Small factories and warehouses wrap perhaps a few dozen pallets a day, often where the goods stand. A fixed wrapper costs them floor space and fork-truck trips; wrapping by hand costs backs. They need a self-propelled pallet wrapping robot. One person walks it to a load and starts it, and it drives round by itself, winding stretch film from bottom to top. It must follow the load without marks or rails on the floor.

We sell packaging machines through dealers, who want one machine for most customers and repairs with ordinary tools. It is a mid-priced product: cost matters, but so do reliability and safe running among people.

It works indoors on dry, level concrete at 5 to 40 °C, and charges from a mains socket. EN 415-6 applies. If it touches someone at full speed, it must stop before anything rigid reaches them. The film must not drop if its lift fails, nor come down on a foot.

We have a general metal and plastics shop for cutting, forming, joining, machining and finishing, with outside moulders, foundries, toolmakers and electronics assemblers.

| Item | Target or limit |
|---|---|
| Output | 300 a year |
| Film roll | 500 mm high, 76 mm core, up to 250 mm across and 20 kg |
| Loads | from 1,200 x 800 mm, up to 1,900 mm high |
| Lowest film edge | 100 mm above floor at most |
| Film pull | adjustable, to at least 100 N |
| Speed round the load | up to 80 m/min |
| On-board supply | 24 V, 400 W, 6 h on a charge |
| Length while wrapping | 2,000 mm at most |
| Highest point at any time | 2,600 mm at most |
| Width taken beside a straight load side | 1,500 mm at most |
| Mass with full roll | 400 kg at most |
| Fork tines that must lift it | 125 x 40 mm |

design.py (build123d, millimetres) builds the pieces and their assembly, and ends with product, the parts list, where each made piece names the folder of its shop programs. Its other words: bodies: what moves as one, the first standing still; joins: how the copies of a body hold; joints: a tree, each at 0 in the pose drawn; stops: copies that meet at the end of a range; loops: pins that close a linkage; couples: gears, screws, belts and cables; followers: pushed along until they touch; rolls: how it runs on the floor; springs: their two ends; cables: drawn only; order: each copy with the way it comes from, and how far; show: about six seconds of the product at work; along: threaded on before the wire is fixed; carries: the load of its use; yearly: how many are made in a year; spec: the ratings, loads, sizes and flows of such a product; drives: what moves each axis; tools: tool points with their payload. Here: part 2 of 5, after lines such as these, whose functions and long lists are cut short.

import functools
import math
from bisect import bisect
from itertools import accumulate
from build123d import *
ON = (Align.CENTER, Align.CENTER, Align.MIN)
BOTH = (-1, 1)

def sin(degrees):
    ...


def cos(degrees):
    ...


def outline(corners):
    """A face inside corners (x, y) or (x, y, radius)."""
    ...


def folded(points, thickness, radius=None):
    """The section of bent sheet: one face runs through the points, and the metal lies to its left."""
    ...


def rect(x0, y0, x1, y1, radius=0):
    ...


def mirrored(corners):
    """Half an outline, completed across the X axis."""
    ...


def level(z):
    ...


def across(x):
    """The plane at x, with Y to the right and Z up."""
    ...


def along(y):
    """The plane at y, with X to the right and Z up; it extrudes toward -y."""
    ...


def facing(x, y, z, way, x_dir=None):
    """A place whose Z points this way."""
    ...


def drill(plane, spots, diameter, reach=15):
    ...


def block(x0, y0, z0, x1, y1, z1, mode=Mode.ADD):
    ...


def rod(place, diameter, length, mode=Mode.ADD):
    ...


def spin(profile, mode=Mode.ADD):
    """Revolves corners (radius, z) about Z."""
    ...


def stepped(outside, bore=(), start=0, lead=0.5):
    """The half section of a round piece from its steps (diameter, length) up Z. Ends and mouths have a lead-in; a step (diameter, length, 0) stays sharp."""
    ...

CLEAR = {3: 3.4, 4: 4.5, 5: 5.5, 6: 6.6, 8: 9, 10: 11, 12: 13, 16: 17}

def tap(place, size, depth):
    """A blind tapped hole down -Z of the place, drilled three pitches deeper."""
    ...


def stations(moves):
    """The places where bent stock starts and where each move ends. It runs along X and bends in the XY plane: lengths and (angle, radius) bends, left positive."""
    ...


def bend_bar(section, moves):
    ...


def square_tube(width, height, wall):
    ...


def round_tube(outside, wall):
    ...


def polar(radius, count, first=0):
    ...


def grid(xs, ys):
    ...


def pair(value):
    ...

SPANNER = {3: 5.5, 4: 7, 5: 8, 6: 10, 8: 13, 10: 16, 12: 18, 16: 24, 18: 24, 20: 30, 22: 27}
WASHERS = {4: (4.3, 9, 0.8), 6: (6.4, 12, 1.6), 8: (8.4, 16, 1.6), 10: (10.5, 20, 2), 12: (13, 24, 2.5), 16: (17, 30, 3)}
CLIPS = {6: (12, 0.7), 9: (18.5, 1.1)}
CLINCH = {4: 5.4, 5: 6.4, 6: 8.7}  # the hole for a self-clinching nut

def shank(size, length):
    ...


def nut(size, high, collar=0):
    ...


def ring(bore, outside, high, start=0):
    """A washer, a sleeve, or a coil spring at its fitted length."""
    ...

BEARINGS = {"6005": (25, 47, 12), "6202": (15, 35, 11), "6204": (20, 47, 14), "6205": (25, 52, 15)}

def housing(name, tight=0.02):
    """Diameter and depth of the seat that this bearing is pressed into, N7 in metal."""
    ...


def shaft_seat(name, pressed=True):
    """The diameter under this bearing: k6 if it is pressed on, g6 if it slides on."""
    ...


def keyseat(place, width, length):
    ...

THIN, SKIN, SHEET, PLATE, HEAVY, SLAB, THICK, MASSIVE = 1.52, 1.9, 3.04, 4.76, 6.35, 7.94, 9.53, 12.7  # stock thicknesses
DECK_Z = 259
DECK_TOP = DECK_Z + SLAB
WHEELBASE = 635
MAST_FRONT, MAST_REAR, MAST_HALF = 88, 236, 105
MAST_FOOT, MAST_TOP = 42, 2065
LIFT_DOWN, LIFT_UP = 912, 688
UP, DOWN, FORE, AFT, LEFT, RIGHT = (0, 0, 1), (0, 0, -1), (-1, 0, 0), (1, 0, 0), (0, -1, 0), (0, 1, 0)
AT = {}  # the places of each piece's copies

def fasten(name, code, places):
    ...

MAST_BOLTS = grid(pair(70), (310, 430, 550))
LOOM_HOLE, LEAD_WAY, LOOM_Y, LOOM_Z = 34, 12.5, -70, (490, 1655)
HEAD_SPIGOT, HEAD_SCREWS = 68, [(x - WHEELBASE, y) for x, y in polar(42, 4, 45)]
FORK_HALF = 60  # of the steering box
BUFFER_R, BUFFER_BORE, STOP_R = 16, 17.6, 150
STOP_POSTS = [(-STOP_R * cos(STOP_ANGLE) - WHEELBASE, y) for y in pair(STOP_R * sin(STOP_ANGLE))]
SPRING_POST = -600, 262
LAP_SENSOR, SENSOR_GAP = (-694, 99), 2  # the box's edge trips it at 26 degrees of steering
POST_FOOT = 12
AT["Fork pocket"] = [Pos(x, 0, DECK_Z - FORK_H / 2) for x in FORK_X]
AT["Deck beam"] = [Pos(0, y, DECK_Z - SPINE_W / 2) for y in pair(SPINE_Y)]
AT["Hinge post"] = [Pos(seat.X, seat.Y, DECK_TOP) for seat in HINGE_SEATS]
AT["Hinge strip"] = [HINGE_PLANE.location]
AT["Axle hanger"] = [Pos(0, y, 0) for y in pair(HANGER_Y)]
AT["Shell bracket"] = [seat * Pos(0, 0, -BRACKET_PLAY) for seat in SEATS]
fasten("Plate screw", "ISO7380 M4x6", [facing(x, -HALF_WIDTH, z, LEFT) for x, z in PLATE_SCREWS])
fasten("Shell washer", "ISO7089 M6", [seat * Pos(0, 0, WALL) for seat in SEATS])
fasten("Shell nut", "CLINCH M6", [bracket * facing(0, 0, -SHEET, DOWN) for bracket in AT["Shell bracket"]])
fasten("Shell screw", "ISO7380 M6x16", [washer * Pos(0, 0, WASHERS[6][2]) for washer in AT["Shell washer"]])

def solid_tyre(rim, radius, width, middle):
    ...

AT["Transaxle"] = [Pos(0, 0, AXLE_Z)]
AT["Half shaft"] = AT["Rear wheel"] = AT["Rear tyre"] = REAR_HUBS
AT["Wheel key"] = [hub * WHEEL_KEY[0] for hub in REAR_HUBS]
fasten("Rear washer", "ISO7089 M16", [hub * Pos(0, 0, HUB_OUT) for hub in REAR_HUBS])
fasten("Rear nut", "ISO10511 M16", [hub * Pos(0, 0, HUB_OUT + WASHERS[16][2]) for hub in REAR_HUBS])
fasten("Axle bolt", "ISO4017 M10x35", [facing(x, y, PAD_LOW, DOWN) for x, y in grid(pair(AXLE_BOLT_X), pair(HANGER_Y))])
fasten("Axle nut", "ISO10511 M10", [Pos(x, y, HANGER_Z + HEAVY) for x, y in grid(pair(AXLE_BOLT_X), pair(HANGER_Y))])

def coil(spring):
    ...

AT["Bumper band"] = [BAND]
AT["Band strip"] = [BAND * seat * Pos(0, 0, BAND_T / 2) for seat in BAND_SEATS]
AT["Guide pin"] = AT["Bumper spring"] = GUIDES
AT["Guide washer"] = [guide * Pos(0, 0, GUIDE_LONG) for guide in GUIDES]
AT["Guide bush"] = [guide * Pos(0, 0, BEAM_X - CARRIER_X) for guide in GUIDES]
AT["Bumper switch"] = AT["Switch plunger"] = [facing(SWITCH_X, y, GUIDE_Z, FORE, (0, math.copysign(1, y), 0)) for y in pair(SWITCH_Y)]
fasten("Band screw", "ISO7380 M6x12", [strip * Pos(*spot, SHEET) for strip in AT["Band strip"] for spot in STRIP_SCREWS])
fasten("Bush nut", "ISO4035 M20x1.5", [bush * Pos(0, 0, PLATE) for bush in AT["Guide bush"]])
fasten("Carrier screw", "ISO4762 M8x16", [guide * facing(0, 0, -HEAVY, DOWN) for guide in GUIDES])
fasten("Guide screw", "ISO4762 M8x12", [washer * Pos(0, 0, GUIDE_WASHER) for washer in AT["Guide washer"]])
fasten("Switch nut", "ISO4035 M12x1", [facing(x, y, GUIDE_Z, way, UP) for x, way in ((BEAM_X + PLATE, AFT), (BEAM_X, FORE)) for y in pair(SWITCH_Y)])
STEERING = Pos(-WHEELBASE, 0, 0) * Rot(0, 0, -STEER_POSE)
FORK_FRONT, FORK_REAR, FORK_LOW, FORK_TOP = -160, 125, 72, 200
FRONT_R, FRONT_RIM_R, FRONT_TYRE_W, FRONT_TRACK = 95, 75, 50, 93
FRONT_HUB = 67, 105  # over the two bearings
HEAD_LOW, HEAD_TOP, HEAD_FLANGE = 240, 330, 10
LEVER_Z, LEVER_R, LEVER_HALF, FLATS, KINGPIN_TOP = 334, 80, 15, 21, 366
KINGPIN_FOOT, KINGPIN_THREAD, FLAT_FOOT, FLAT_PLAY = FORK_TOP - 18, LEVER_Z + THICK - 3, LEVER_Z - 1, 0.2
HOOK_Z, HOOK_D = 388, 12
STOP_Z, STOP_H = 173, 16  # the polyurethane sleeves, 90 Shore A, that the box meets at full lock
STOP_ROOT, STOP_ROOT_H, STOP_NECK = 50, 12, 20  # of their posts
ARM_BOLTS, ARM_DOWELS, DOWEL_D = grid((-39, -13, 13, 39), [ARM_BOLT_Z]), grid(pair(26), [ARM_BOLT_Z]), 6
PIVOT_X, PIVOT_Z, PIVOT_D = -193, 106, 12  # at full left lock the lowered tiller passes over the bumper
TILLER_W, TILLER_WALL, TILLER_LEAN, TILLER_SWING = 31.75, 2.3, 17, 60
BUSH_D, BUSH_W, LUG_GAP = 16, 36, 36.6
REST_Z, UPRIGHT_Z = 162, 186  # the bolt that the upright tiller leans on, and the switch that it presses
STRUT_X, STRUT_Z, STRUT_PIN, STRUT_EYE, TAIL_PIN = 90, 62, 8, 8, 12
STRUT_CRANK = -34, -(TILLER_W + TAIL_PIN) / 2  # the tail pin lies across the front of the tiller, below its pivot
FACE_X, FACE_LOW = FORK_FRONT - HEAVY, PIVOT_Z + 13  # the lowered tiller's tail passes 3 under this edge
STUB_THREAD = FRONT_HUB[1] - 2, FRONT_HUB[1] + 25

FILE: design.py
def make_stub_axle():
    inside, outside = FRONT_HUB
    with BuildPart() as stub:
        spin(stepped([(20, 8), (27, inside - FORK_HALF), (shaft_seat("6204", pressed=False), outside - inside - 2), (16, STUB_THREAD[1] - STUB_THREAD[0], 1.2)], start=FORK_HALF - 8))
    return stub.part


def make_front_wheel():
    """Cast, with ten ribs a side."""
    inside, outside = FRONT_HUB
    seat, width = housing("6204")
    low, high = FRONT_TRACK - FRONT_TYRE_W / 2, FRONT_TRACK + FRONT_TYRE_W / 2
    with BuildPart() as wheel:
        spin([(seat / 2, inside), (30, inside), (31, FRONT_TRACK - 3), (68, FRONT_TRACK - 3), (70, low), (FRONT_RIM_R, low), (FRONT_RIM_R, high), (70, high), (68, FRONT_TRACK + 3), (31, FRONT_TRACK + 3), (30, high),
              (24, high), (24, outside + 1), (seat / 2, outside), (seat / 2, outside - width), (21, outside - width), (21, inside + width), (seat / 2, inside + width)])
        with PolarLocations(50, 10, 18), Locations((0, 0, FRONT_TRACK)):
            Box(42, 4, FRONT_TYRE_W - 8)
    return wheel.part


def make_front_tyre():
    return solid_tyre(FRONT_RIM_R, FRONT_R, FRONT_TYRE_W, FRONT_TRACK)


def make_hub_spacer():
    with BuildPart() as spacer:
        spin(stepped([(27, FRONT_HUB[1] - FRONT_HUB[0] - 2 * BEARINGS["6204"][2], 0)], [(20.5, FRONT_HUB[1] - FRONT_HUB[0] - 2 * BEARINGS["6204"][2], 0)]))
    return spacer.part


def make_kingpin():
    """The tiller's lead runs up its bore, which has a bush at each end."""
    bore, foot = shaft_seat("6205", pressed=False), KINGPIN_FOOT
    with BuildPart() as pin:
        spin(stepped([(30, FORK_TOP - foot), (37.5, HEAD_LOW - FORK_TOP - 6), (31, 6), (bore, HEAD_TOP - HEAD_LOW, 0), (24.9, KINGPIN_THREAD - HEAD_TOP), (20, KINGPIN_TOP - KINGPIN_THREAD, 1)], [(LEAD_WAY, KINGPIN_TOP - foot)], foot))
        for side in BOTH:
            block(-15, side * (FLATS - FLAT_PLAY) / 2, FLAT_FOOT, 15, side * 15, KINGPIN_TOP, Mode.SUBTRACT)
    return pin.part


def make_steering_head():
    seat, width = housing("6205")
    with BuildPart() as head:
        spin(stepped([(HEAD_SPIGOT, DECK_TOP - HEAD_LOW), (100, HEAD_FLANGE), (HEAD_SPIGOT, HEAD_TOP - DECK_TOP - HEAD_FLANGE)], [(seat, width), (46, HEAD_TOP - HEAD_LOW - 2 * width, 0), (seat, width)], HEAD_LOW))
        drill(level(DECK_TOP), [(x + WHEELBASE, y) for x, y in HEAD_SCREWS], CLEAR[8])
    return head.part


def make_head_spacer():
    """Takes the nuts' clamp from one inner ring to the other, past the balls."""
    length = HEAD_TOP - HEAD_LOW - 2 * BEARINGS["6205"][2]
    with BuildPart() as spacer:
        spin(stepped([(31, length, 0)], [(25.5, length, 0)]))
    return spacer.part


def make_lever_spacer():
    with BuildPart() as spacer:
        spin(stepped([(31, LEVER_Z - HEAD_TOP, 0)], [(25.5, LEVER_Z - HEAD_TOP, 0)]))
    return spacer.part


def make_steering_lever():
    with BuildPart() as lever:
        with BuildSketch(level(LEVER_Z)):
            Circle(24)
            add(outline([(0, -LEVER_HALF), (LEVER_R + LEVER_HALF, -LEVER_HALF, 12), (LEVER_R + LEVER_HALF, LEVER_HALF, 12), (0, LEVER_HALF)]))
        extrude(amount=THICK)
        with BuildSketch(level(LEVER_Z)):
            Circle(12.6)
            Rectangle(30, FLATS, mode=Mode.INTERSECT)
        extrude(amount=THICK, mode=Mode.SUBTRACT)
        drill(level(LEVER_Z), [(LEVER_R, 0)], POST_FOOT + 0.3)
    return lever.part


def hook_post(high):
    """Stands in a hole in the plate; the spring's hook lies in its groove."""
    with BuildPart() as post:
        spin(stepped([(POST_FOOT, 7), (18.5, high - 3), (HOOK_D, 6), (18.5, 6)], start=-7))
    return post.part


def make_lever_pin():
    return hook_post(HOOK_Z - LEVER_Z - THICK)


def make_spring_post():
    return hook_post(HOOK_Z - DECK_TOP)


def make_stop_post():
    """Hangs under the deck on a wide root, and tapers to a neck beside the box's top; its sleeve is stretched over the end bead into a groove."""
    neck = DECK_Z - FORK_TOP - 2
    with BuildPart() as post:
        spin(stepped([(POST_FOOT, 7), (STOP_NECK, DECK_Z - STOP_Z - STOP_H, 0), (BUFFER_BORE + 0.4, STOP_H), (STOP_NECK, 5, 1)], start=-7))
        spin([(0, 0), (STOP_ROOT / 2 - 0.5, 0), (STOP_ROOT / 2, 0.5), (STOP_ROOT / 2, STOP_ROOT_H), (STOP_NECK / 2, neck), (0, neck)])
    return post.part


def make_stop_buffer():
    return ring(BUFFER_BORE, 2 * BUFFER_R, STOP_H)


LEVER = STEERING * Rot(0, 0, 180)
HOOKS = (LEVER * Pos(LEVER_R, 0, HOOK_Z)).position, Vector(*SPRING_POST, HOOK_Z)
PULL = (HOOKS[1] - HOOKS[0]).normalized()
SPRING_ENDS = HOOKS[0] + PULL * 9.25, HOOKS[1] - PULL * 9.25
STEERING_SPRING = {"wire": 5, "outer": 48, "active_coils": 24, "free_length": 185, "initial_tension": 100, "fitted_length": round((SPRING_ENDS[1] - SPRING_ENDS[0]).length, 2), "ends": "hooks"}


def make_steering_spring():
    return coil(STEERING_SPRING)


SENSOR_LONG = 70


def make_sensor(size=12):
    """A threaded barrel with its face at the origin."""
    with BuildPart() as sensor:
        spin(stepped([(size, SENSOR_LONG - 6), (10, 6)]))
    return sensor.part


FRONT_HUBS = [STEERING * facing(0, 0, FRONT_R, (0, side, 0), UP) for side in BOTH]
for name in ("Box top", "Box left", "Box right", "Box front", "Box back", "Strut lug", "Kingpin", "Kingpin plate"):
    AT[name] = [STEERING]
AT["Steering lever"] = [LEVER]
AT["Tiller lug"] = [STEERING * Pos(0, y) for y in pair((LUG_GAP + HEAVY) / 2)]
AT["Stub axle"] = AT["Front wheel"] = AT["Front tyre"] = FRONT_HUBS
AT["Hub spacer"] = [hub * Pos(0, 0, FRONT_HUB[0] + BEARINGS["6204"][2]) for hub in FRONT_HUBS]
AT["Hub bearing"] = AT["Hub bearing race"] = [hub * Pos(0, 0, z) for hub in FRONT_HUBS for z in (FRONT_HUB[0], FRONT_HUB[1] - BEARINGS["6204"][2])]
AT["Steering head"] = [Pos(-WHEELBASE, 0)]
AT["Head bearing"] = AT["Head bearing race"] = [Pos(-WHEELBASE, 0, z) for z in (HEAD_LOW, HEAD_TOP - BEARINGS["6205"][2])]
AT["Head spacer"] = [STEERING * Pos(0, 0, HEAD_LOW + BEARINGS["6205"][2])]
AT["Lever spacer"] = [STEERING * Pos(0, 0, HEAD_TOP)]
AT["Lever pin"] = [LEVER * Pos(LEVER_R, 0, LEVER_Z + THICK)]
AT["Spring post"] = [Pos(*SPRING_POST, DECK_TOP)]
AT["Stop post"] = [facing(*spot, DECK_Z, DOWN) for spot in STOP_POSTS]
AT["Stop buffer"] = [Pos(*spot, STOP_Z) for spot in STOP_POSTS]
AT["Steering spring"] = [facing(*SPRING_ENDS[0], PULL)]
AT["Corner sensor"] = [Pos(*LAP_SENSOR, FORK_TOP + SENSOR_GAP)]
fasten("Corner sensor nut", "ISO4035 M12x1", [facing(*LAP_SENSOR, DECK_Z, DOWN)])
fasten("Front washer", "ISO7089 M16", [hub * Pos(0, 0, FRONT_HUB[1]) for hub in FRONT_HUBS])
fasten("Front nut", "ISO10511 M16", [hub * Pos(0, 0, FRONT_HUB[1] + WASHERS[16][2]) for hub in FRONT_HUBS])
fasten("Head screw", "ISO4762 M8x20", [Pos(*spot, DECK_TOP + HEAD_FLANGE) for spot in HEAD_SCREWS])
fasten("Kingpin nut", "ISO4035 M20x1.5", [STEERING * Pos(0, 0, LEVER_Z + THICK + z) for z in (0, 10)])  # locked against each other

# ---------------------------------------------------------------- tiller: its own X runs up the tube from the pivot, its Y to the inside of the bow

TILLER_TAIL, STOP_ARM = 80, 56  # its end and the middle of its lower pad, from the pivot
TILLER_MOVES = [TILLER_TAIL + 42, (78, 644), 64]
PIVOT = STEERING * facing(PIVOT_X, 0, PIVOT_Z, RIGHT, (-sin(TILLER_LEAN), 0, cos(TILLER_LEAN)))
TILLER = PIVOT * Pos(-TILLER_TAIL, 0)
LEAD_HOLE = stations([TILLER_MOVES[0], (2, TILLER_MOVES[1][1])])[-1] * Pos(0, 0, TILLER_W / 2)  # in the right wall
REST_PAD_LONG = 30  # it spans the hollow of the bow
REST_PAD = TILLER * stations([TILLER_MOVES[0], (0.8, TILLER_MOVES[1][1])])[-1] * facing(0, TILLER_W / 2 + REST_PAD_LONG ** 2 / 8 / (TILLER_MOVES[1][1] - TILLER_W / 2), 0, RIGHT, AFT)
TAIL_PAD = facing(-STOP_ARM, TILLER_W / 2, 0, RIGHT, AFT)  # from the pivot
GRIP_W, GRIP_H, GRIP_FROM, GRIP_LONG = 63.5, 50.8, 12, 104
GRIP_DROP = (GRIP_H - TILLER_W) / 2 - TILLER_WALL
GRIP = TILLER * stations(TILLER_MOVES)[2] * Pos(GRIP_FROM, GRIP_DROP)
LOOP_D, LOOP_WALL, LOOP_R, LOOP_OUT, LOOP_SPAN, LOOP_FROM, LOOP_DROP = 22.225, 1.6, 45, 135, 142, -89, -4.5
LOOP_MOVES = [LOOP_OUT - LOOP_R - TILLER_W / 2, (90, LOOP_R), LOOP_SPAN - 2 * LOOP_R, (90, LOOP_R), LOOP_OUT - LOOP_R - GRIP_W / 2]
LOOP_VENT = 30
ROCKER_HOLE, ROCKER_DROP = (22, 30), -6
BARREL_THREAD, PLUNGER_D = 30, 6  # of the small M12 plunger switches


def make_tiller():
    with BuildPart() as tiller:
        bend_bar(square_tube(TILLER_W, TILLER_W, TILLER_WALL), TILLER_MOVES)
        drill(level(0), [(TILLER_TAIL, 0)], BUSH_D, TILLER_W)
        drill(Plane(LEAD_HOLE), [(0, 0)], LEAD_WAY, 6)
    return tiller.part


def make_rest_pad():
    with BuildPart() as pad:
        extrude(rect(-REST_PAD_LONG / 2, -11, REST_PAD_LONG / 2, 11, 2), PLATE)
    return pad.part


def make_grip_box():
    with BuildPart() as box:
        extrude(across(0) * square_tube(GRIP_H, GRIP_W, TILLER_WALL), GRIP_LONG)
    return box.part


def make_grip_front():
    top, half = TILLER_WALL - GRIP_H / 2, TILLER_W / 2 + 0.1
    with BuildPart() as plate:
        extrude(across(0) * rect(-GRIP_H / 2, -GRIP_W / 2, GRIP_H / 2, GRIP_W / 2, 2 * TILLER_WALL), -SHEET)
        block(-SHEET, -GRIP_H, -half, 0, top + TILLER_W + 0.2, half, Mode.SUBTRACT)
    return plate.part


def make_grip_end():
    high, wide = ROCKER_HOLE
    with BuildPart() as plate:
        extrude(across(GRIP_LONG) * rect(-GRIP_H / 2, -GRIP_W / 2, GRIP_H / 2, GRIP_W / 2, 2 * TILLER_WALL), SHEET)
        block(GRIP_LONG, ROCKER_DROP - high / 2, -wide / 2, GRIP_LONG + SHEET, ROCKER_DROP + high / 2, wide / 2, Mode.SUBTRACT)
    return plate.part


def make_grip_loop():
    with BuildPart() as loop:
        bend_bar(round_tube(LOOP_D, LOOP_WALL), LOOP_MOVES)
        drill(along(LOOP_D / 2), [(LOOP_VENT, 0)], 3.2, 4)  # vent for welding
    return loop.part


def make_rocker():
    """Forward, off, back; its barbs snap in behind the plate."""
    high, wide = ROCKER_HOLE
    with BuildPart() as rocker:
        block(0.1 - high / 2, 0.1 - wide / 2, -28, high / 2 - 0.1, wide / 2 - 0.1, 0)
        block(-high / 2 - 2, -wide / 2 - 3, 0, high / 2 + 2, wide / 2 + 3, 3)
        extrude(across(0) * outline([(-wide / 2, 3), (wide / 2, 3), (wide / 2, 13, 2), (0, 9), (-wide / 2, 13, 2)]), high / 2, both=True)
        extrude(across(0) * outline([(-wide / 2 - 0.5, -SHEET), (wide / 2 + 0.5, -SHEET), (wide / 2 - 0.1, -12), (0.1 - wide / 2, -12)]), 5, both=True)
    return rocker.part


def make_pivot_bush():
    with BuildPart() as bush:
        spin(stepped([(BUSH_D + 0.07, BUSH_W)], [(PIVOT_D, BUSH_W, 0.3)], -BUSH_W / 2))
    return bush.part


def clevis_pin(size, grip, groove, head=None):
    """The underside of its head is at the origin."""
    head = head or (size + 5, 3)
    with BuildPart() as pin:
        spin(stepped([head, (size - 0.1, grip, 0), (groove, CLIPS[groove][1] + 0.05), (size - 0.1, 3, 0.3)], start=-head[1]))
    return pin.part


PIVOT_GRIP, TAIL_GRIP, LUG_GRIP = LUG_GAP + 2 * HEAVY + 0.6, STRUT_EYE + 0.4, HEAVY + STRUT_EYE + 0.8


def make_pivot_pin():
    return clevis_pin(PIVOT_D, PIVOT_GRIP, 9)


def make_tail_pin():
    """Its long head is welded to the tiller."""
    return clevis_pin(STRUT_PIN, TAIL_GRIP, 6, head=(TAIL_PIN, TILLER_W))


def make_lug_pin():
    return clevis_pin(STRUT_PIN, LUG_GRIP, 6)


STRUT_Y = (TILLER_W + STRUT_EYE) / 2 + 0.4
STRUT_ENDS = (STEERING * Pos(STRUT_X, STRUT_Y, STRUT_Z)).position, (PIVOT * Pos(*STRUT_CRANK, STRUT_Y)).position
STRUT_LONG = (STRUT_ENDS[1] - STRUT_ENDS[0]).length
ACROSS = Plane(STEERING).y_dir
STRUT = facing(*STRUT_ENDS[0], STRUT_ENDS[1] - STRUT_ENDS[0], ACROSS)
BARREL = 26, 140  # its 600 N raise the tiller from every angle: 16.5 N m at the low stop, against 12.5 of weight


def strut_eye(z):
    rod(facing(-STRUT_EYE / 2, 0, z, AFT), 16, STRUT_EYE)
    drill(across(0), [(0, z)], STRUT_PIN + 0.1)


def make_gas_spring():
    with BuildPart() as barrel:
        spin(stepped([(7.5, BARREL[0]), (19, BARREL[1] - BARREL[0])], lead=1))
        rod(Pos(0, 0, BARREL[0] + 10), 7.6, BARREL[1], Mode.SUBTRACT)
        strut_eye(0)
    return barrel.part


def make_gas_spring_rod():
    with BuildPart() as piston:
        rod(Pos(0, 0, BARREL[1] - 50), 7.5, STRUT_LONG - BARREL[1] + 50)
        strut_eye(STRUT_LONG)
    return piston.part


REST_FACE = Plane(STEERING.inverse() * REST_PAD).offset(PLATE)
REST_X = REST_FACE.origin.X - (REST_Z - SPANNER[8] / 2 - REST_FACE.origin.Z) * REST_FACE.z_dir.Z / REST_FACE.z_dir.X  # the bolt's head, where the tiller leans
BOW_CENTRE = (STEERING.inverse() * TILLER * Pos(TILLER_MOVES[0], TILLER_MOVES[1][1])).position
UPRIGHT_NOSE, UPRIGHT_TRAVEL, KNOB_R = FACE_X - 10, 4, 8  # its contacts open after 3 mm, at 2 degrees of the tiller
KNOB_TIP = BOW_CENTRE.X - math.sqrt((TILLER_MOVES[1][1] - TILLER_W / 2 - KNOB_R) ** 2 - (UPRIGHT_Z - BOW_CENTRE.Z) ** 2) - KNOB_R - UPRIGHT_NOSE


def plunger_switch():
    """A threaded barrel with its nose at the origin."""
    with BuildPart() as switch:
        spin(stepped([(12, BARREL_THREAD), (10, 6)]))
        rod(Pos(), PLUNGER_D + 0.1, 22, Mode.SUBTRACT)
    return switch.part


def make_upright_plunger():
    with BuildPart() as plunger:
        rod(Pos(0, 0, -3), PLUNGER_D, 19)
        rod(facing(0, 0, -3, DOWN), 2 * KNOB_R, -KNOB_TIP - KNOB_R - 3)
        with Locations((0, 0, KNOB_TIP + KNOB_R)):
            Sphere(KNOB_R, arc_size2=0, align=(Align.CENTER, Align.CENTER, Align.MAX))
    return plunger.part


AT["Rest pad"] = [REST_PAD, PIVOT * TAIL_PAD]
AT["Stop bar"] = [PIVOT * Rot(0, 0, -TILLER_SWING) * TAIL_PAD * Pos(0, 0, PLATE)]
AT["Upright switch"] = AT["Upright plunger"] = [STEERING * facing(UPRIGHT_NOSE, 0, UPRIGHT_Z, AFT, RIGHT)]
AT["Tiller"] = [TILLER]
AT["Grip box"] = AT["Grip front"] = AT["Grip end"] = [GRIP]
AT["Grip loop"] = [GRIP * facing(LOOP_FROM, LOOP_DROP, side * TILLER_W / 2, (0, side, 0), (0, 0, side)) for side in BOTH]
AT["Rocker"] = [GRIP * facing(GRIP_LONG + SHEET, ROCKER_DROP, 0, AFT, RIGHT)]
AT["Pivot bush"] = [PIVOT]
AT["Pivot pin"] = [PIVOT * Pos(0, 0, -LUG_GAP / 2 - HEAVY)]
AT["Tail pin"] = [PIVOT * Pos(*STRUT_CRANK, TILLER_W / 2 + 0.2)]
AT["Lug pin"] = [STEERING * facing(STRUT_X, TILLER_W / 2 - HEAVY, STRUT_Z, RIGHT, FORE)]
AT["Gas spring"] = AT["Gas spring rod"] = [STRUT]
fasten("Pivot clip", "DIN6799 9", [AT["Pivot pin"][0] * Pos(0, 0, PIVOT_GRIP)])
fasten("Strut clip", "DIN6799 6", [AT["Tail pin"][0] * Pos(0, 0, TAIL_GRIP), AT["Lug pin"][0] * Pos(0, 0, LUG_GRIP)])
fasten("Rest bolt", "ISO4017 M8x25", [STEERING * facing(REST_X + 5.3, 0, REST_Z, FORE, RIGHT)])
fasten("Rest nut", "ISO4032 M8", [STEERING * facing(FACE_X, 0, REST_Z, FORE, RIGHT)])
fasten("Upright nut", "ISO4035 M12x1", [STEERING * facing(FACE_X, 0, UPRIGHT_Z, FORE, RIGHT)])

# ---------------------------------------------------------------- feeler: a cranked arm, an upright post and the wheel that runs on the pallet

ARM_W, ARM_WALL, ARM_Z, ARM_ANGLE, ARM_ROOT = 34.925, 3, 165, 28.8, (223, -34)
ARM_MOVES = [607, (35, 105), 96, (-35, 105), 159]
ARM = STEERING * facing(*ARM_ROOT, ARM_Z, (cos(ARM_ANGLE), sin(ARM_ANGLE), 0), (-sin(ARM_ANGLE), cos(ARM_ANGLE), 0))
POST_D, POST_PLAY, POST_IN, POST_LOW, POST_TOP = 25, 0.02, 42, 91, 429
POST_HOLE = stations(ARM_MOVES)[-1] * Pos(-POST_IN, 0) * facing(0, 0, 0, RIGHT, AFT)
FEELER = Pos(*tuple((ARM * POST_HOLE).position)[:2])
PLUG_W, PLUG_R, PLUG_LONG, PLUG_PROUD = 28.575, 3.2, 68, 3
ARM_CAP_WALL, ARM_CAP_LONG = 2.5, 12
FEELER_R, FEELER_W, FEELER_Z, FEELER_RIM_R, FEELER_HUB = 145, 90, 174, 68, 72
KNOB_ROWS, KNOBS, KNOB_H = (-69, -46, -23, 0, 23, 46, 69), 26, 5
COLLAR_D, COLLAR_H = 44, 16
BRACKET_X = FORK_REAR + THICK


def make_arm_bracket():
    low = ARM_Z - ARM_W / 2 - THICK
    with BuildPart() as bracket:
        extrude(along(0) * folded([(BRACKET_X, FORK_TOP), (BRACKET_X, low), (ARM_ROOT[0] + 20, low)], THICK, 2 * THICK), 52, both=True)
        drill(across(BRACKET_X), ARM_BOLTS, CLEAR[8])
        drill(across(BRACKET_X), ARM_DOWELS, DOWEL_D + 0.1)
    return bracket.part


def make_feeler_arm():
    with BuildPart() as arm:
        bend_bar(square_tube(ARM_W, ARM_W, ARM_WALL), ARM_MOVES)
        drill(Plane(POST_HOLE), [(0, 0)], POST_D, ARM_W)
    return arm.part


def make_arm_plug():
    """Fills the arm's end, and takes the screw that clamps the post."""
    with BuildPart() as plug:
        extrude(across(POST_IN + PLUG_PROUD) * rect(-PLUG_W / 2, -PLUG_W / 2, PLUG_W / 2, PLUG_W / 2, PLUG_R), -PLUG_LONG)
        drill(level(0), [(0, 0)], POST_D, PLUG_W)
        rod(facing(0, 0, 0, AFT), 10, PLUG_LONG, Mode.SUBTRACT)
    return plug.part


def make_arm_cap():
    """It is stretched over the arm's end, and pulls off for the post's screw."""
    floor, inside, outside = POST_IN + PLUG_PROUD, ARM_W / 2 - 0.2, ARM_W / 2 + ARM_CAP_WALL
    with BuildPart() as cap:
        extrude(across(floor + ARM_CAP_WALL) * rect(-outside, -outside, outside, outside, 2 * ARM_WALL + ARM_CAP_WALL), -ARM_CAP_LONG)
        fillet(cap.faces().sort_by(Axis.X).last.edges(), 2)
        extrude(across(floor) * rect(-inside, -inside, inside, inside, 2 * ARM_WALL), -ARM_CAP_LONG, mode=Mode.SUBTRACT)
    return cap.part


def make_feeler_post():
    with BuildPart() as post:
        rod(Pos(0, 0, POST_LOW), POST_D - POST_PLAY, POST_TOP - POST_LOW)
    return post.part


def make_post_collar():
    """Its boss bears on the bearing's inner ring."""
    with BuildPart() as collar:
        spin(stepped([(32, 2), (COLLAR_D, COLLAR_H - 2)], [(POST_D + 0.1, COLLAR_H)]))
        rod(facing(0, 0, COLLAR_H / 2 + 1, RIGHT), 8, COLLAR_D, Mode.SUBTRACT)
    return collar.part


def make_feeler_tyre():
    """Diamond knobs in staggered rows."""
    section = FEELER_W / 2 - 2
    middle = FEELER_R - KNOB_H - section
    with BuildPart() as knob:
        extrude(level(-4) * outline([(-14, 0), (0, -14), (14, 0), (0, 14)]), KNOB_H + 4, taper=12)
    with BuildPart() as tyre:
        spin([(FEELER_RIM_R, -30), (middle - 12, -section, 20), (middle + section, -section, section - 0.5), (middle + section, section, section - 0.5), (middle - 12, section, 20), (FEELER_RIM_R, 30)])
        with Locations(*(Rot(0, 0, 360 * (k + row % 2 / 2) / KNOBS) * Pos(middle, 0) * Rot(0, 90 - angle, 0) * Pos(0, 0, section) for row, angle in enumerate(KNOB_ROWS) for k in range(KNOBS))):
            add(knob.part)
    return tyre.part


def make_feeler_wheel():
    seat, width = housing("6005", 0.08)
    half = [(FEELER_RIM_R, 30), (FEELER_RIM_R - 4, 30), (FEELER_RIM_R - 8, 3), (32, 3), (30, FEELER_HUB / 2), (seat / 2, FEELER_HUB / 2), (seat / 2, FEELER_HUB / 2 - width), (21, FEELER_HUB / 2 - width)]
    with BuildPart() as wheel:
        spin(mirrored(half))
    return wheel.part


def make_feeler_spacer():
    length = FEELER_HUB - 2 * BEARINGS["6005"][2]
    with BuildPart() as spacer:
        spin(stepped([(31, length, 0)], [(POST_D + 0.5, length, 0)], -length / 2))
    return spacer.part


AT["Arm bracket"] = [STEERING]
AT["Feeler arm"] = [ARM]
AT["Arm plug"] = AT["Arm cap"] = [ARM * POST_HOLE]
AT["Feeler post"] = [FEELER]
AT["Feeler wheel"] = AT["Feeler tyre"] = AT["Feeler spacer"] = [FEELER * Pos(0, 0, FEELER_Z)]
AT["Feeler bearing"] = AT["Feeler bearing race"] = [FEELER * Pos(0, 0, z) for z in (FEELER_Z - FEELER_HUB / 2, FEELER_Z + FEELER_HUB / 2 - BEARINGS["6005"][2])]
AT["Post collar"] = [FEELER * facing(0, 0, FEELER_Z + side * FEELER_HUB / 2, (0, 0, side), AFT) for side in BOTH]
fasten("Collar screw", "ISO4026 M8x10", [collar * facing(0, POST_D / 2 + 10, COLLAR_H / 2 + 1, RIGHT) for collar in AT["Post collar"]])
fasten("Post screw", "ISO4026 M10x30", [ARM * POST_HOLE * facing(POST_D / 2 + 30, 0, 0, AFT)])
fasten("Arm dowel", f"ISO2338 {DOWEL_D}x16", [STEERING * facing(FORK_REAR, *spot, AFT) for spot in ARM_DOWELS])
fasten("Arm bolt", "ISO4762 M8x20", [STEERING * facing(BRACKET_X + THICK, *spot, AFT, RIGHT) for spot in ARM_BOLTS])

# ---------------------------------------------------------------- mast and lift: a worm gearmotor, a closed chain, and a trolley between the lips and two rails

MAST_IN, SLOT_HALF = MAST_FRONT + SHEET, 65
ROLLER_D, ROLLER_PLAY, RAIL, RAIL_WALL = 50, 2, 38.1, 3.2
RAIL_X = MAST_REAR - SHEET - ROLLER_D - ROLLER_PLAY
ROLLER_X = RAIL_X + ROLLER_D / 2 + 0.1, MAST_REAR - SHEET - ROLLER_D / 2 - 0.1  # the overhang holds the lower rollers on the rails and the upper ones on the lips; the play lies behind them
CHAIN_PITCH, TEETH, CHAIN_HALF, CHAIN_PLATE, CHAIN_ROLLER = 12.7, 16, 7.5, 5.9, 8.51  # ISO 606 08B-1
SPROCKET_R = CHAIN_PITCH / 2 / sin(180 / TEETH)
CHAIN_X, CHAIN_Y, IDLER_Z, CHAIN_RUN = 122, -8, 110, 147
DRIVE_Z = IDLER_Z + CHAIN_RUN * CHAIN_PITCH
GEAR_PILOT, GEAR_SHAFT, GEAR_SCREWS, WORM_OFFSET = 60, 18, polar(37.5, 4, 45), 40  # the face of a size 40 worm reducer
SPROCKET_HUB = -18  # from the chain's middle
BUFFER_H, CAP_PLATE_Z = 30, MAST_TOP - THICK
CAP_LUG, CAP_LUG_H, CAP_CUT = 19.05, 25, 18  # the cap's lips stop short of the mast's rear
CAP_SCREWS = grid((MAST_IN + CAP_LUG / 2, RAIL_X - RAIL_WALL - CAP_LUG / 2), pair(86))  # with the cap off, the trolley lifts out between their lugs
TROLLEY_X, TROLLEY_HALF, TROLLEY_TOE, TROLLEY_Z = MAST_REAR + 2 + PLATE, 60, 183, (975, CAP_PLATE_Z - BUFFER_H - LIFT_UP)
ROLLER_Z = TROLLEY_Z[0] + 30, TROLLEY_Z[1] - 30
ROLLER_SEAT, PAD_PLAY = 18, 1  # from the trolley's flank
ANCHOR_X, ANCHOR_Y, ANCHOR_Z = CHAIN_X - PLATE / 2 - HEAVY - PLATE, CHAIN_Y + SPROCKET_R, IDLER_Z + 82 * CHAIN_PITCH
CLAMP_HALF, CLAMP_W, CLAMP_SCREWS = 2.5 * CHAIN_PITCH, 19.5, grid([13], (-19, 0, 19))  # from the chain's middle
CARRIAGE_BOLTS = grid((-40, -2), (1005, 1240, 1300))
WINDOW = (-40, ANCHOR_Z - 45, 44, ANCHOR_Z + 45, 6)  # for the clamp's screws and the cable
LIMIT_REACH = CLAMP_HALF - 6  # the trolley's flange covers a sensor 6 before its buffer
LIMITS = [(42, ANCHOR_Z - LIFT_DOWN - LIMIT_REACH), (42, ANCHOR_Z + LIFT_UP + LIMIT_REACH)]
BUFFERS = grid([205], pair(TROLLEY_HALF - 3))
GUARD_HALF, HATCH_H, HATCH_SCREWS = 52, 330, grid([-18], (130, 195))
HATCH_Z = MAST_FOOT, MAST_TOP - 10 - HATCH_H
GUARD_Z, GUARD_SCREWS = (HATCH_Z[0] + HATCH_H + 1, HATCH_Z[1] - 1), grid([-18], (430, 800, 1300, 1670))
GUARD_POSTS = GUARD_SCREWS + [(y, foot + z) for foot in HATCH_Z for y, z in HATCH_SCREWS]
SLACK_X, SLACK_R, SLACK_LOW, SLACK_D = (RAIL_X + TROLLEY_X - PLATE) / 2, 35, 575, 10  # the energy chain hangs between the guard and the trolley
SLACK_Z, SLACK_SCREWS, GUARD_WAY = 1080, pair(7), (-SLACK_R, 1125)
GLIDES, GLIDE_H = grid([212], pair(80)), 18  # 9 above the floor, they stop the cart from rearing
CATCH_X, CATCH_PIVOT, CATCH_PIN, CATCH_SWING, CATCH_PLAY = 124.5, (78, 1160), 12, 9.5, 0.3
CATCH_LUG_X, CATCH_SPRING_Z = (CATCH_X - CATCH_PLAY - PLATE, CATCH_X + SLAB + CATCH_PLAY), CATCH_PIVOT[1] - 28
CATCH_NOTCH, CATCH_LUG_TOP, GUSSET_Z = CATCH_PIVOT[1] + 80, CATCH_PIVOT[1] + 120, (1202, 1268)  # the pawl's thrust meets the trolley's flank between the gussets
CATCH_SPRING = {"wire": 1, "outer": 12, "active_coils": 4, "free_length": 26, "fitted_length": 14, "ends": "closed"}
LADDER_Z, LADDER_W, RUNG_PITCH, RUNG_GAP, RUNG_SPAN = (140, 1815), 28, 25, 16, 14
GUARD_POST_D, GUARD_POST_H = 19.05, RAIL_X - THIN - MAST_IN
FOOT_TOP, FOOT_SCREWS = TROLLEY_Z[0] - LIFT_DOWN - BUFFER_H, grid((110, 190), [MAST_FOOT + 20])  # the rear screws stand beside the buffers and glides
EYE_X, LAMP_Z, LAMP_NUT_H = 108, 1527, 4
DUCT_Y, DUCT_H, DUCT_W = (-70, -26), 12, 20
LAMP_LEAD_X = MAST_IN + LAMP_NUT_H + 3.5  # the lead leaves the side of the lamp's stud, behind the nut
COVER_TOP, COVER_HEEL, COVER_CHIN, COVER_KNEE, COVER_FACET = 2046, 1575, -4, 36, 70
COVER_SCREWS = grid(pair(86), [COVER_HEEL + 22]), grid(pair(60), [COVER_TOP + 11])
SADDLE_Z = 640, 840, 1040, 1260, 1475, 1590
JACK_X, JACK_Z = MAST_FRONT - 9, IDLER_Z + 40


def make_mast():
    with BuildPart() as mast:
        corners = [(MAST_REAR, SLOT_HALF), (MAST_REAR, MAST_HALF), (MAST_FRONT, MAST_HALF)]
        extrude(level(MAST_FOOT) * folded(mirrored(corners), SHEET), MAST_TOP - MAST_FOOT)
        face = across(MAST_FRONT)
        drill(face, MAST_BOLTS, CLEAR[10])
        drill(face, [(LOOM_Y, LOOM_Z[0])], LOOM_HOLE + 2)
        drill(face, [(LOOM_Y, LOOM_Z[1])], LOOM_HOLE)
        drill(face, [(0, LAMP_Z)], 20.5)
        drill(face, [(CHAIN_Y, DRIVE_Z)], GEAR_PILOT + 0.5)
        drill(face, [(CHAIN_Y + y, DRIVE_Z + z) for y, z in GEAR_SCREWS], CLEAR[6])
        drill(face, LIMITS, 12)
        drill(face, COVER_SCREWS[0] + COVER_SCREWS[1], CLINCH[5])
        extrude(face * rect(CHAIN_Y - 6.5, IDLER_Z - 20, CHAIN_Y + 6.5, IDLER_Z + 14, 6.5), SHEET, mode=Mode.SUBTRACT)
        drill(along(0), FOOT_SCREWS, CLINCH[6], 2 * MAST_HALF)
    return mast.part


def make_rail():
    """An angle with its corner on the Z axis."""
    with BuildPart() as rail:
        extrude(outline([(0, 0), (RAIL, 0), (RAIL, RAIL_WALL), (RAIL_WALL, RAIL_WALL), (RAIL_WALL, RAIL), (0, RAIL)]), MAST_TOP - MAST_FOOT - 20)
    return rail.part


def make_mast_pad():
    heights = [z for _, z in MAST_BOLTS]
    with BuildPart() as pad:
        extrude(across(MAST_IN) * rect(-95, min(heights) - 25, 95, max(heights) + 25, 5), MASSIVE)
        extrude(across(MAST_IN) * rect(-38, min(heights) + 5, 38, max(heights) - 5, 10), MASSIVE, mode=Mode.SUBTRACT)
        drill(across(MAST_IN), MAST_BOLTS, 10)
        way = LOOM_HOLE / 2 + 1
        extrude(across(MAST_IN) * rect(-130, LOOM_Z[0] - way, LOOM_Y + way, LOOM_Z[0] + way, way), MASSIVE, mode=Mode.SUBTRACT)
    return pad.part

def make_jack_lug():
    with BuildPart() as lug:
        extrude(level(JACK_Z) * outline([(MAST_FRONT, CHAIN_Y - 20), (MAST_FRONT, CHAIN_Y + 20), (JACK_X - 12, CHAIN_Y + 14, 5), (JACK_X - 12, CHAIN_Y - 14, 5)]), SLAB)
        drill(level(JACK_Z), [(JACK_X, CHAIN_Y)], 8)
    return lug.part


def make_cable_saddle():
    """Holds the cables in the mast's left front corner; its foot lies on the front wall."""
    web, rear = -55, RAIL_X - RAIL - 1.5 - SKIN
    with BuildPart() as saddle:
        extrude(folded([(MAST_IN, web + 17), (MAST_IN, web), (rear, web), (rear, SHEET - MAST_HALF)], SKIN), 20, both=True)
    return saddle.part


def make_lamp_duct():
    """Shuts the lamp's lead in against the front wall, where it passes the chain."""
    ridge, half = MAST_IN + DUCT_H - THIN, DUCT_W / 2 - THIN
    section = [(MAST_IN, half + 14), (MAST_IN, half), (ridge, half), (ridge, -half), (MAST_IN, -half), (MAST_IN, -half - 14)]
    with BuildPart() as duct:
        extrude(along(DUCT_Y[1]) * folded(section, THIN), DUCT_Y[1] - DUCT_Y[0])
    return duct.part


def make_mast_cap():
    half, top = MAST_HALF + 4 + SHEET, MAST_TOP + SHEET
    with BuildPart() as cap:
        extrude(across(MAST_FRONT) * folded([(half, top - 19), (half, top), (-half, top), (-half, top - 19)], SHEET), MAST_REAR - MAST_FRONT)
        for side in BOTH:
            block(MAST_REAR - CAP_CUT, side * MAST_HALF, top - 19, MAST_REAR, side * half, top, Mode.SUBTRACT)
        drill(level(top), [(EYE_X, 0)], CLEAR[12])
        drill(level(top), CAP_SCREWS, CLEAR[8])
    return cap.part


def make_cap_plate():
    """Under the cap: it leads the eye's pull to the cap's screws, and carries the upper buffers. Two notches pass the cover's nuts."""
    (x, y), nut_y = BUFFERS[1], COVER_SCREWS[1][1][0]
    front, half = MAST_IN + 1, MAST_HALF - SHEET - 2
    notch = [(front, nut_y - 8, 2), (front + 5, nut_y - 8, 2.5), (front + 5, nut_y + 8, 2.5), (front, nut_y + 8, 2)]
    with BuildPart() as plate:
        extrude(level(CAP_PLATE_Z) * outline(mirrored([*notch, (front, half, 4), (RAIL_X + 2, half, 6), (x + 14, y + 12, 10)])), THICK)
        drill(level(MAST_TOP), [(EYE_X, 0)], 12)
        drill(level(MAST_TOP), CAP_SCREWS, CLEAR[8])
        drill(level(MAST_TOP), BUFFERS, 6)
    return plate.part


def make_cap_lug():
    """Two on the mast's front wall and one on each rail."""
    with BuildPart() as lug:
        extrude(rect(-CAP_LUG / 2, -CAP_LUG / 2, CAP_LUG / 2, CAP_LUG / 2), -CAP_LUG_H)
        drill(level(0), [(0, 0)], 8, CAP_LUG_H)
    return lug.part


def guard_channel(low, high):
    extrude(level(low) * folded(mirrored([(RAIL_X - 20, -GUARD_HALF), (RAIL_X, -GUARD_HALF)]), THIN, 3), high - low)


def make_chain_guard():
    """Closes the mast between the rails but for a slit under 12 on each side, and carries the energy chain's fixed end."""
    with BuildPart() as guard:
        guard_channel(*GUARD_Z)
        drill(across(RAIL_X), GUARD_SCREWS, CLEAR[5])
        drill(across(RAIL_X), [GUARD_WAY], LEAD_WAY)
        drill(across(RAIL_X), [(-SLACK_R, SLACK_Z + z) for z in SLACK_SCREWS], CLEAR[4])
    return guard.part


def make_guard_hatch():
    """One over each sprocket. It comes out through the mast's slot, for the idler's bolt, the gearmotor's screws and the chain."""
    with BuildPart() as hatch:
        guard_channel(0, HATCH_H)
        drill(across(RAIL_X), HATCH_SCREWS, CLEAR[5])
    return hatch.part


def make_slack_bracket():
    """Holds an end link of the energy chain, and clamps the cable in it."""
    reach = SLACK_X - RAIL_X
    with BuildPart() as bracket:
        extrude(rect(-12, -8, 12, 8, 2), reach + 8)
        drill(across(0), [(0, reach)], SLACK_D + 0.2)
        with Locations(*grid(SLACK_SCREWS, [0])):
            Cylinder(2, 12, align=ON, mode=Mode.SUBTRACT)
    return bracket.part


def make_catch_ladder():
    """The fall catch drops into the nearest of its windows."""
    low, high = LADDER_Z
    with BuildPart() as ladder:
        extrude(along(0) * rect(-LADDER_W / 2, low, LADDER_W / 2, high, 2), HEAVY)
        extrude([along(0) * rect(-RUNG_SPAN / 2, z, RUNG_SPAN / 2, z + RUNG_GAP, 1.5) for z in range(low + 12, high - RUNG_PITCH, RUNG_PITCH)], HEAVY, mode=Mode.SUBTRACT)
    return ladder.part


def make_catch_pawl():
    """Its shoe lies on the taut chain above the clamp. If the chain breaks or slackens, the spring throws its tooth into the ladder, where the load keeps it."""
    shoe, seat = ANCHOR_Y + CHAIN_PLATE + 0.05 - CATCH_PIVOT[0], TROLLEY_HALF + CATCH_SPRING["fitted_length"] - CATCH_PIVOT[0]
    peg = CATCH_SPRING_Z - CATCH_PIVOT[1]
    with BuildPart() as pawl:
        extrude(outline([(-15, -66.5, 4), (12, -72, 1), (12, -65, 1), (7.5, -57, 4), (10, -38, 20), (13, -8, 20), (13, 28, 20), (-30, 75, 10), (shoe, 75, 5), (shoe, 45, 5), (-13, 34, 8), (-13, -14, 3), (seat, -19),
                         (seat, peg + 2.5), (seat - 6, peg + 2.5, 1), (seat - 6, peg - 2.5, 1), (seat, peg - 2.5), (seat, -37), (-15, -46, 4)]), SLAB)
        drill(level(0), [(0, 0)], CATCH_PIN + 0.2)
    return pawl.part


def make_catch_lug():
    """Two of them are the pawl's fork. They reach up the trolley's flank, and spread the 14 kN of an arrest over it."""
    y, z = CATCH_PIVOT
    with BuildPart() as lug:
        extrude(across(0) * outline([(TROLLEY_HALF, z - 19), (y + 13, z - 13, 10), (y + 13, z + 50, 30), (TROLLEY_HALF + 12, CATCH_LUG_TOP, 4), (TROLLEY_HALF, CATCH_LUG_TOP)]), PLATE)
        drill(across(0), [CATCH_PIVOT], CATCH_PIN)
    return lug.part


def make_trolley_gusset():
    """Braces the right flank against the trolley's back, behind the chain guard."""
    flank, back, toe = TROLLEY_HALF - PLATE, TROLLEY_X - PLATE, TROLLEY_TOE + 2
    with BuildPart() as gusset:
        extrude(outline([(toe, flank), (toe, flank - 14, 4), (back - 12, -20, 4), (back, -20), (back, flank - 8), (back - 8, flank)]), PLATE)
    return gusset.part


CATCH_GRIP = CATCH_LUG_X[1] + PLATE + CATCH_PLAY - CATCH_LUG_X[0]


def make_catch_pin():
    return clevis_pin(CATCH_PIN, CATCH_GRIP, 9)


def make_catch_spring():
    return coil(CATCH_SPRING)


def make_guard_post():
    with BuildPart() as post:
        rod(Pos(), GUARD_POST_D, GUARD_POST_H)
        tap(Pos(0, 0, GUARD_POST_H), 5, 12)
    return post.part


def make_mast_foot():
    half, low = MAST_HALF + HEAVY, FOOT_TOP - HEAVY
    with BuildPart() as foot:
        extrude(across(MAST_FRONT) * folded([(-half, MAST_FOOT + 34), (-half, low), (half, low), (half, MAST_FOOT + 34)], HEAVY), MAST_REAR - MAST_FRONT)
        drill(along(0), FOOT_SCREWS, CLEAR[6], 2 * MAST_HALF)
        drill(level(low), BUFFERS + GLIDES, 6)
    return foot.part


def make_tip_glide():
    with BuildPart() as glide:
        spin([(0, -6), (3, -6), (3, 0), (15, 0), (15, GLIDE_H, 5), (0, GLIDE_H)])
    return glide.part


def make_lift_buffer():
    with BuildPart() as buffer:
        spin([(0, -6), (3, -6), (3, 0), (12.5, 0), (12.5, BUFFER_H, 3), (0, BUFFER_H)])
    return buffer.part


def make_lifting_eye():
    """DIN 580 M12."""
    with BuildPart() as eye:
        spin(shank(12, 20.5) + [(15, 0), (15, 4), (9, 10), (0, 10)])
        with Locations(facing(0, 0, 28, AFT)):
            Torus(21, 6)
    return eye.part


def make_lamp_base():
    with BuildPart() as base:
        spin(stepped([(20, 15), (58, 14)], start=-15, lead=1))
    return base.part


def make_lamp_lens():
    """With three ribs round its side and two rings on its face, which spread the light."""
    with BuildPart() as lens:
        spin([(25, 14), (28, 14), (26, 49, 14), (0, 49), (0, 46), (23, 46, 11)])
        for radius, z in (*((28 - 2 * (z - 14) / 35, z) for z in (20, 26, 32)), (5, 49), (10, 49)):
            with Locations((0, 0, z)):
                Torus(radius, 1)
    return lens.part


def make_lamp_nut():
    return nut(20, LAMP_NUT_H)


def make_lift_gearmotor():
    """Z is the output's axis and leaves the mounting face at the origin; Y points up."""
    with BuildPart() as gearbox:
        extrude(level(-8) * rect(-WORM_OFFSET - 31, -50, 50, 50, 8), -70)
        rod(Pos(0, 0, -8), 88, 8)
        rod(Pos(), GEAR_PILOT, 2.5)
        with Locations(facing(-WORM_OFFSET, -50, -43, LEFT)):
            add(Solid.revolve(Plane.XZ * outline(stepped([(70, 22), (78, 10), (80, 120), (76, 20)], lead=1.5)), 360, Axis.Z))
        rod(Pos(0, 0, -70), 24.1, 80, Mode.SUBTRACT)
        drill(level(0), GEAR_SCREWS, 6, 12)
    return gearbox.part


SHOULDER = CHAIN_X + SPROCKET_HUB - MAST_FRONT
SHAFT_NOSE = SHOULDER + 24
SPROCKET_KEY = Pos(GEAR_SHAFT / 2 - 0.5, 0, SHOULDER + 1), 6, 20  # DIN 6885


def make_lift_shaft():
    with BuildPart() as shaft:
        spin(stepped([(24, SHOULDER + 69.8), (GEAR_SHAFT - 0.02, SHAFT_NOSE - SHOULDER)], start=-69.8))
        keyseat(*SPROCKET_KEY)
        tap(Pos(0, 0, SHAFT_NOSE), 6, 16)  # DIN 332 DS M6
    return shaft.part


def make_shaft_washer():
    """ISO 7094; it clamps the sprocket to the shaft's shoulder."""
    return ring(6.6, 22, 2)


def sprocket(hub, bore):
    """The teeth lie about z = 0; the chain's plates ride on the hub."""
    tooth = 360 / TEETH
    corners = [(r * cos(k * tooth + a), r * sin(k * tooth + a), fillet) for k in range(TEETH) for r, a, fillet in ((SPROCKET_R - 8.2, 0, 3.4), (SPROCKET_R + 4, 0.43 * tooth, 0), (SPROCKET_R + 4, 0.57 * tooth, 0))]
    extrude(outline(corners), 3.6, both=True)
    rod(Pos(0, 0, hub[0]), 2 * (SPROCKET_R - CHAIN_PLATE), hub[1] - hub[0])
    rod(Pos(0, 0, hub[0]), bore, hub[1] - hub[0], Mode.SUBTRACT)


def make_drive_sprocket():
    with BuildPart() as wheel:
        sprocket((SPROCKET_HUB, 7), GEAR_SHAFT)
        block(0, -3, SPROCKET_HUB, GEAR_SHAFT / 2 + 2.8, 3, 7, Mode.SUBTRACT)
        rod(facing(0, 0, SPROCKET_HUB + 6, RIGHT), 6, 30, Mode.SUBTRACT)
    return wheel.part


def make_idler_sprocket():
    with BuildPart() as wheel:
        sprocket((-6, 6), 24.2)
    return wheel.part


def make_idler_hub():
    return ring(12.1, 24, 18, -9)


def make_idler_spacer():
    length = CHAIN_X - 9 - MAST_IN
    with BuildPart() as spacer:
        spin(stepped([(31, length - 4), (22, 4, 0)], [(12.5, length, 0)]))
    return spacer.part


def make_chain():
    """Its side plates as two bands, with the rollers of the straight runs."""
    run = DRIVE_Z - IDLER_Z
    loop = lambda r: rect(-r, -r, r, run + r, r)
    with BuildPart() as chain:
        for z in (-CHAIN_HALF, 3.9):
            extrude(level(z) * Face(loop(SPROCKET_R + CHAIN_PLATE).outer_wire(), [loop(SPROCKET_R - CHAIN_PLATE).outer_wire()]), CHAIN_HALF - 3.9)
        with Locations(*grid(pair(SPROCKET_R), [k * CHAIN_PITCH for k in range(2, CHAIN_RUN - 1)])):
            Cylinder(CHAIN_ROLLER / 2, 7.8)
    return chain.part


def make_trolley():
    """Its right flank runs forward past the guard, to the chain's anchor and the catch; the pawl's shoe reaches through its notch."""
    low, high = TROLLEY_Z
    fore, notch = CATCH_LUG_X
    under, over = ANCHOR_Z - CLAMP_HALF, ANCHOR_Z + CLAMP_HALF
    corners = [(TROLLEY_TOE, -TROLLEY_HALF), (TROLLEY_X, -TROLLEY_HALF), (TROLLEY_X, TROLLEY_HALF), (ANCHOR_X, TROLLEY_HALF), (ANCHOR_X, ANCHOR_Y - CLAMP_W)]
    below = [(0, under), (notch, under, 10), (TROLLEY_TOE, under - 50, 10), (TROLLEY_TOE, low - 20), (0, low - 20)]
    above = [(0, over), (notch, over, 3), (notch, CATCH_NOTCH, 3), (fore, CATCH_NOTCH), (fore, CATCH_LUG_TOP + 15, 6), (TROLLEY_TOE - 20, high), (0, high)]
    with BuildPart() as trolley:
        extrude(level(low) * folded(corners, PLATE), high - low)
        extrude([along(0) * outline(cut) for cut in (below, above)], 2 * TROLLEY_HALF, both=True, mode=Mode.SUBTRACT)
        extrude(across(TROLLEY_X) * rect(*WINDOW), -PLATE, mode=Mode.SUBTRACT)
        drill(along(0), zip(ROLLER_X, ROLLER_Z), 12.5, 2 * TROLLEY_HALF)
        drill(along(TROLLEY_HALF), [(CATCH_X + SLAB / 2, CATCH_SPRING_Z)], 5, 6)
        drill(across(TROLLEY_X), [(SLACK_R, SLACK_Z + z) for z in SLACK_SCREWS], CLEAR[4], 6)
        drill(across(TROLLEY_X), CARRIAGE_BOLTS, CLINCH[6], 6)
        drill(across(ANCHOR_X), [(ANCHOR_Y + side * y, ANCHOR_Z + z) for side in BOTH for y, z in CLAMP_SCREWS], 4)
    return trolley.part


def make_chain_clamp():
    """A comb between the chain's side plates; two of them close round five rollers."""
    with BuildPart() as clamp:
        extrude(rect(0.3, -CLAMP_HALF, CLAMP_W, CLAMP_HALF), PLATE / 2, both=True)
        drill(level(0), grid([0], [k * CHAIN_PITCH for k in range(-2, 3)]), CHAIN_ROLLER + 0.3)
        drill(level(0), CLAMP_SCREWS, CLEAR[4])
    return clamp.part


def make_clamp_spacer():
    with BuildPart() as spacer:
        extrude(level(-PLATE / 2) * rect(CHAIN_PLATE + 0.6, -CLAMP_HALF, CLAMP_W, CLAMP_HALF, 2), -HEAVY)
        drill(level(0), CLAMP_SCREWS, CLEAR[4])
    return spacer.part


ROLLER_THREAD, PAD_SPIGOT, PAD_BOSS = 13, 14, 4
PIN_COLLAR, PIN_FLATS, PIN_FLAT_FOOT = 21, 17, 7  # a spanner holds the pin while its nut is tightened
PAD_H = MAST_HALF - SHEET - PAD_PLAY - TROLLEY_HALF - ROLLER_SEAT - BEARINGS["6202"][2]


def make_roller_pin():
    with BuildPart() as pin:
        spin(stepped([(12, ROLLER_THREAD, 1), (PIN_COLLAR, ROLLER_SEAT), (shaft_seat("6202"), BEARINGS["6202"][2] - 0.3, 0), (PAD_SPIGOT, PAD_H - 3)], start=-ROLLER_THREAD))
        for side in BOTH:
            block(-PIN_COLLAR, side * PIN_FLATS / 2, PIN_FLAT_FOOT, PIN_COLLAR, side * PIN_COLLAR, ROLLER_SEAT, Mode.SUBTRACT)
    return pin.part


def make_guide_roller():
    """Its shoulder lies between the bearing and the side pad, so it can't work off."""
    seat, width = housing("6202", 0.1)
    with BuildPart() as roller:
        spin(stepped([(ROLLER_D, width + 7, 1)], [(seat, width + 4), (31, 3, 0)], -4))
    return roller.part


def make_side_pad():
    """It slides on the mast's side wall, which keeps it on its pin."""
    with BuildPart() as pad:
        spin(stepped([(21, PAD_BOSS), (38, PAD_H - PAD_BOSS, 1)], [(PAD_SPIGOT - 0.1, PAD_H)]))
    return pad.part


COVER_FACE = [(MAST_FRONT, MAST_HALF), (COVER_KNEE, MAST_HALF), (COVER_CHIN, COVER_FACET)]
COVER_SLOPE = Plane((MAST_FRONT, 0, COVER_HEEL), (-cos(45), 0, sin(45)), (sin(45), 0, cos(45)))  # Z points into the cover


def cover_inside(stretch=1):
    """The room inside the cover, measured forward from the mast; stretch lays it on a slope."""
    gap = THIN + 0.15
    half = MAST_HALF - gap
    return mirrored([(7, half), (stretch * (MAST_FRONT - COVER_KNEE - gap * 0.38), half, 3), (stretch * (MAST_FRONT - COVER_CHIN - gap), COVER_FACET - gap * 0.45, 3)])


def make_lift_cover():
    """Its lower edge is cut square to the sheet, along the slope of the floor."""
    with BuildPart() as blank:
        extrude(level(COVER_HEEL) * folded(mirrored(COVER_FACE), THIN), COVER_TOP - COVER_HEEL)
        split(bisect_by=COVER_SLOPE)
    middle = Vector(MAST_FRONT, 0, COVER_TOP - 100)
    faces = [f for f in blank.faces() if abs(f.normal_at().Z) < 0.01 and f.normal_at().dot(f.center() - middle) > 10]
    with BuildPart() as cover:
        for face in faces:
            add(Solid.thicken(face, -THIN) if face.geom_type == GeomType.CYLINDER else Solid.extrude(face, face.normal_at() * -THIN))
    return cover.part


def make_cover_floor():
    heel = MAST_FRONT, COVER_HEEL
    with BuildPart() as floor:
        extrude(along(0) * folded([(heel[0] - 20, heel[1] + 20), heel, (heel[0], heel[1] + 34)], THIN), MAST_HALF - THIN - 0.15, both=True)
        extrude(COVER_SLOPE * outline([(max(x, 20), *rest) for x, *rest in cover_inside(1 / cos(45))]), THIN)
        for y, z in COVER_SCREWS[0]:
            extrude(COVER_SLOPE * Pos((z - COVER_HEEL) / sin(45), y) * rect(-10, -6.5, 11, 6.5, 6.5), THIN, mode=Mode.SUBTRACT)
        drill(across(MAST_FRONT), COVER_SCREWS[0], CLEAR[5], 2)
    return floor.part
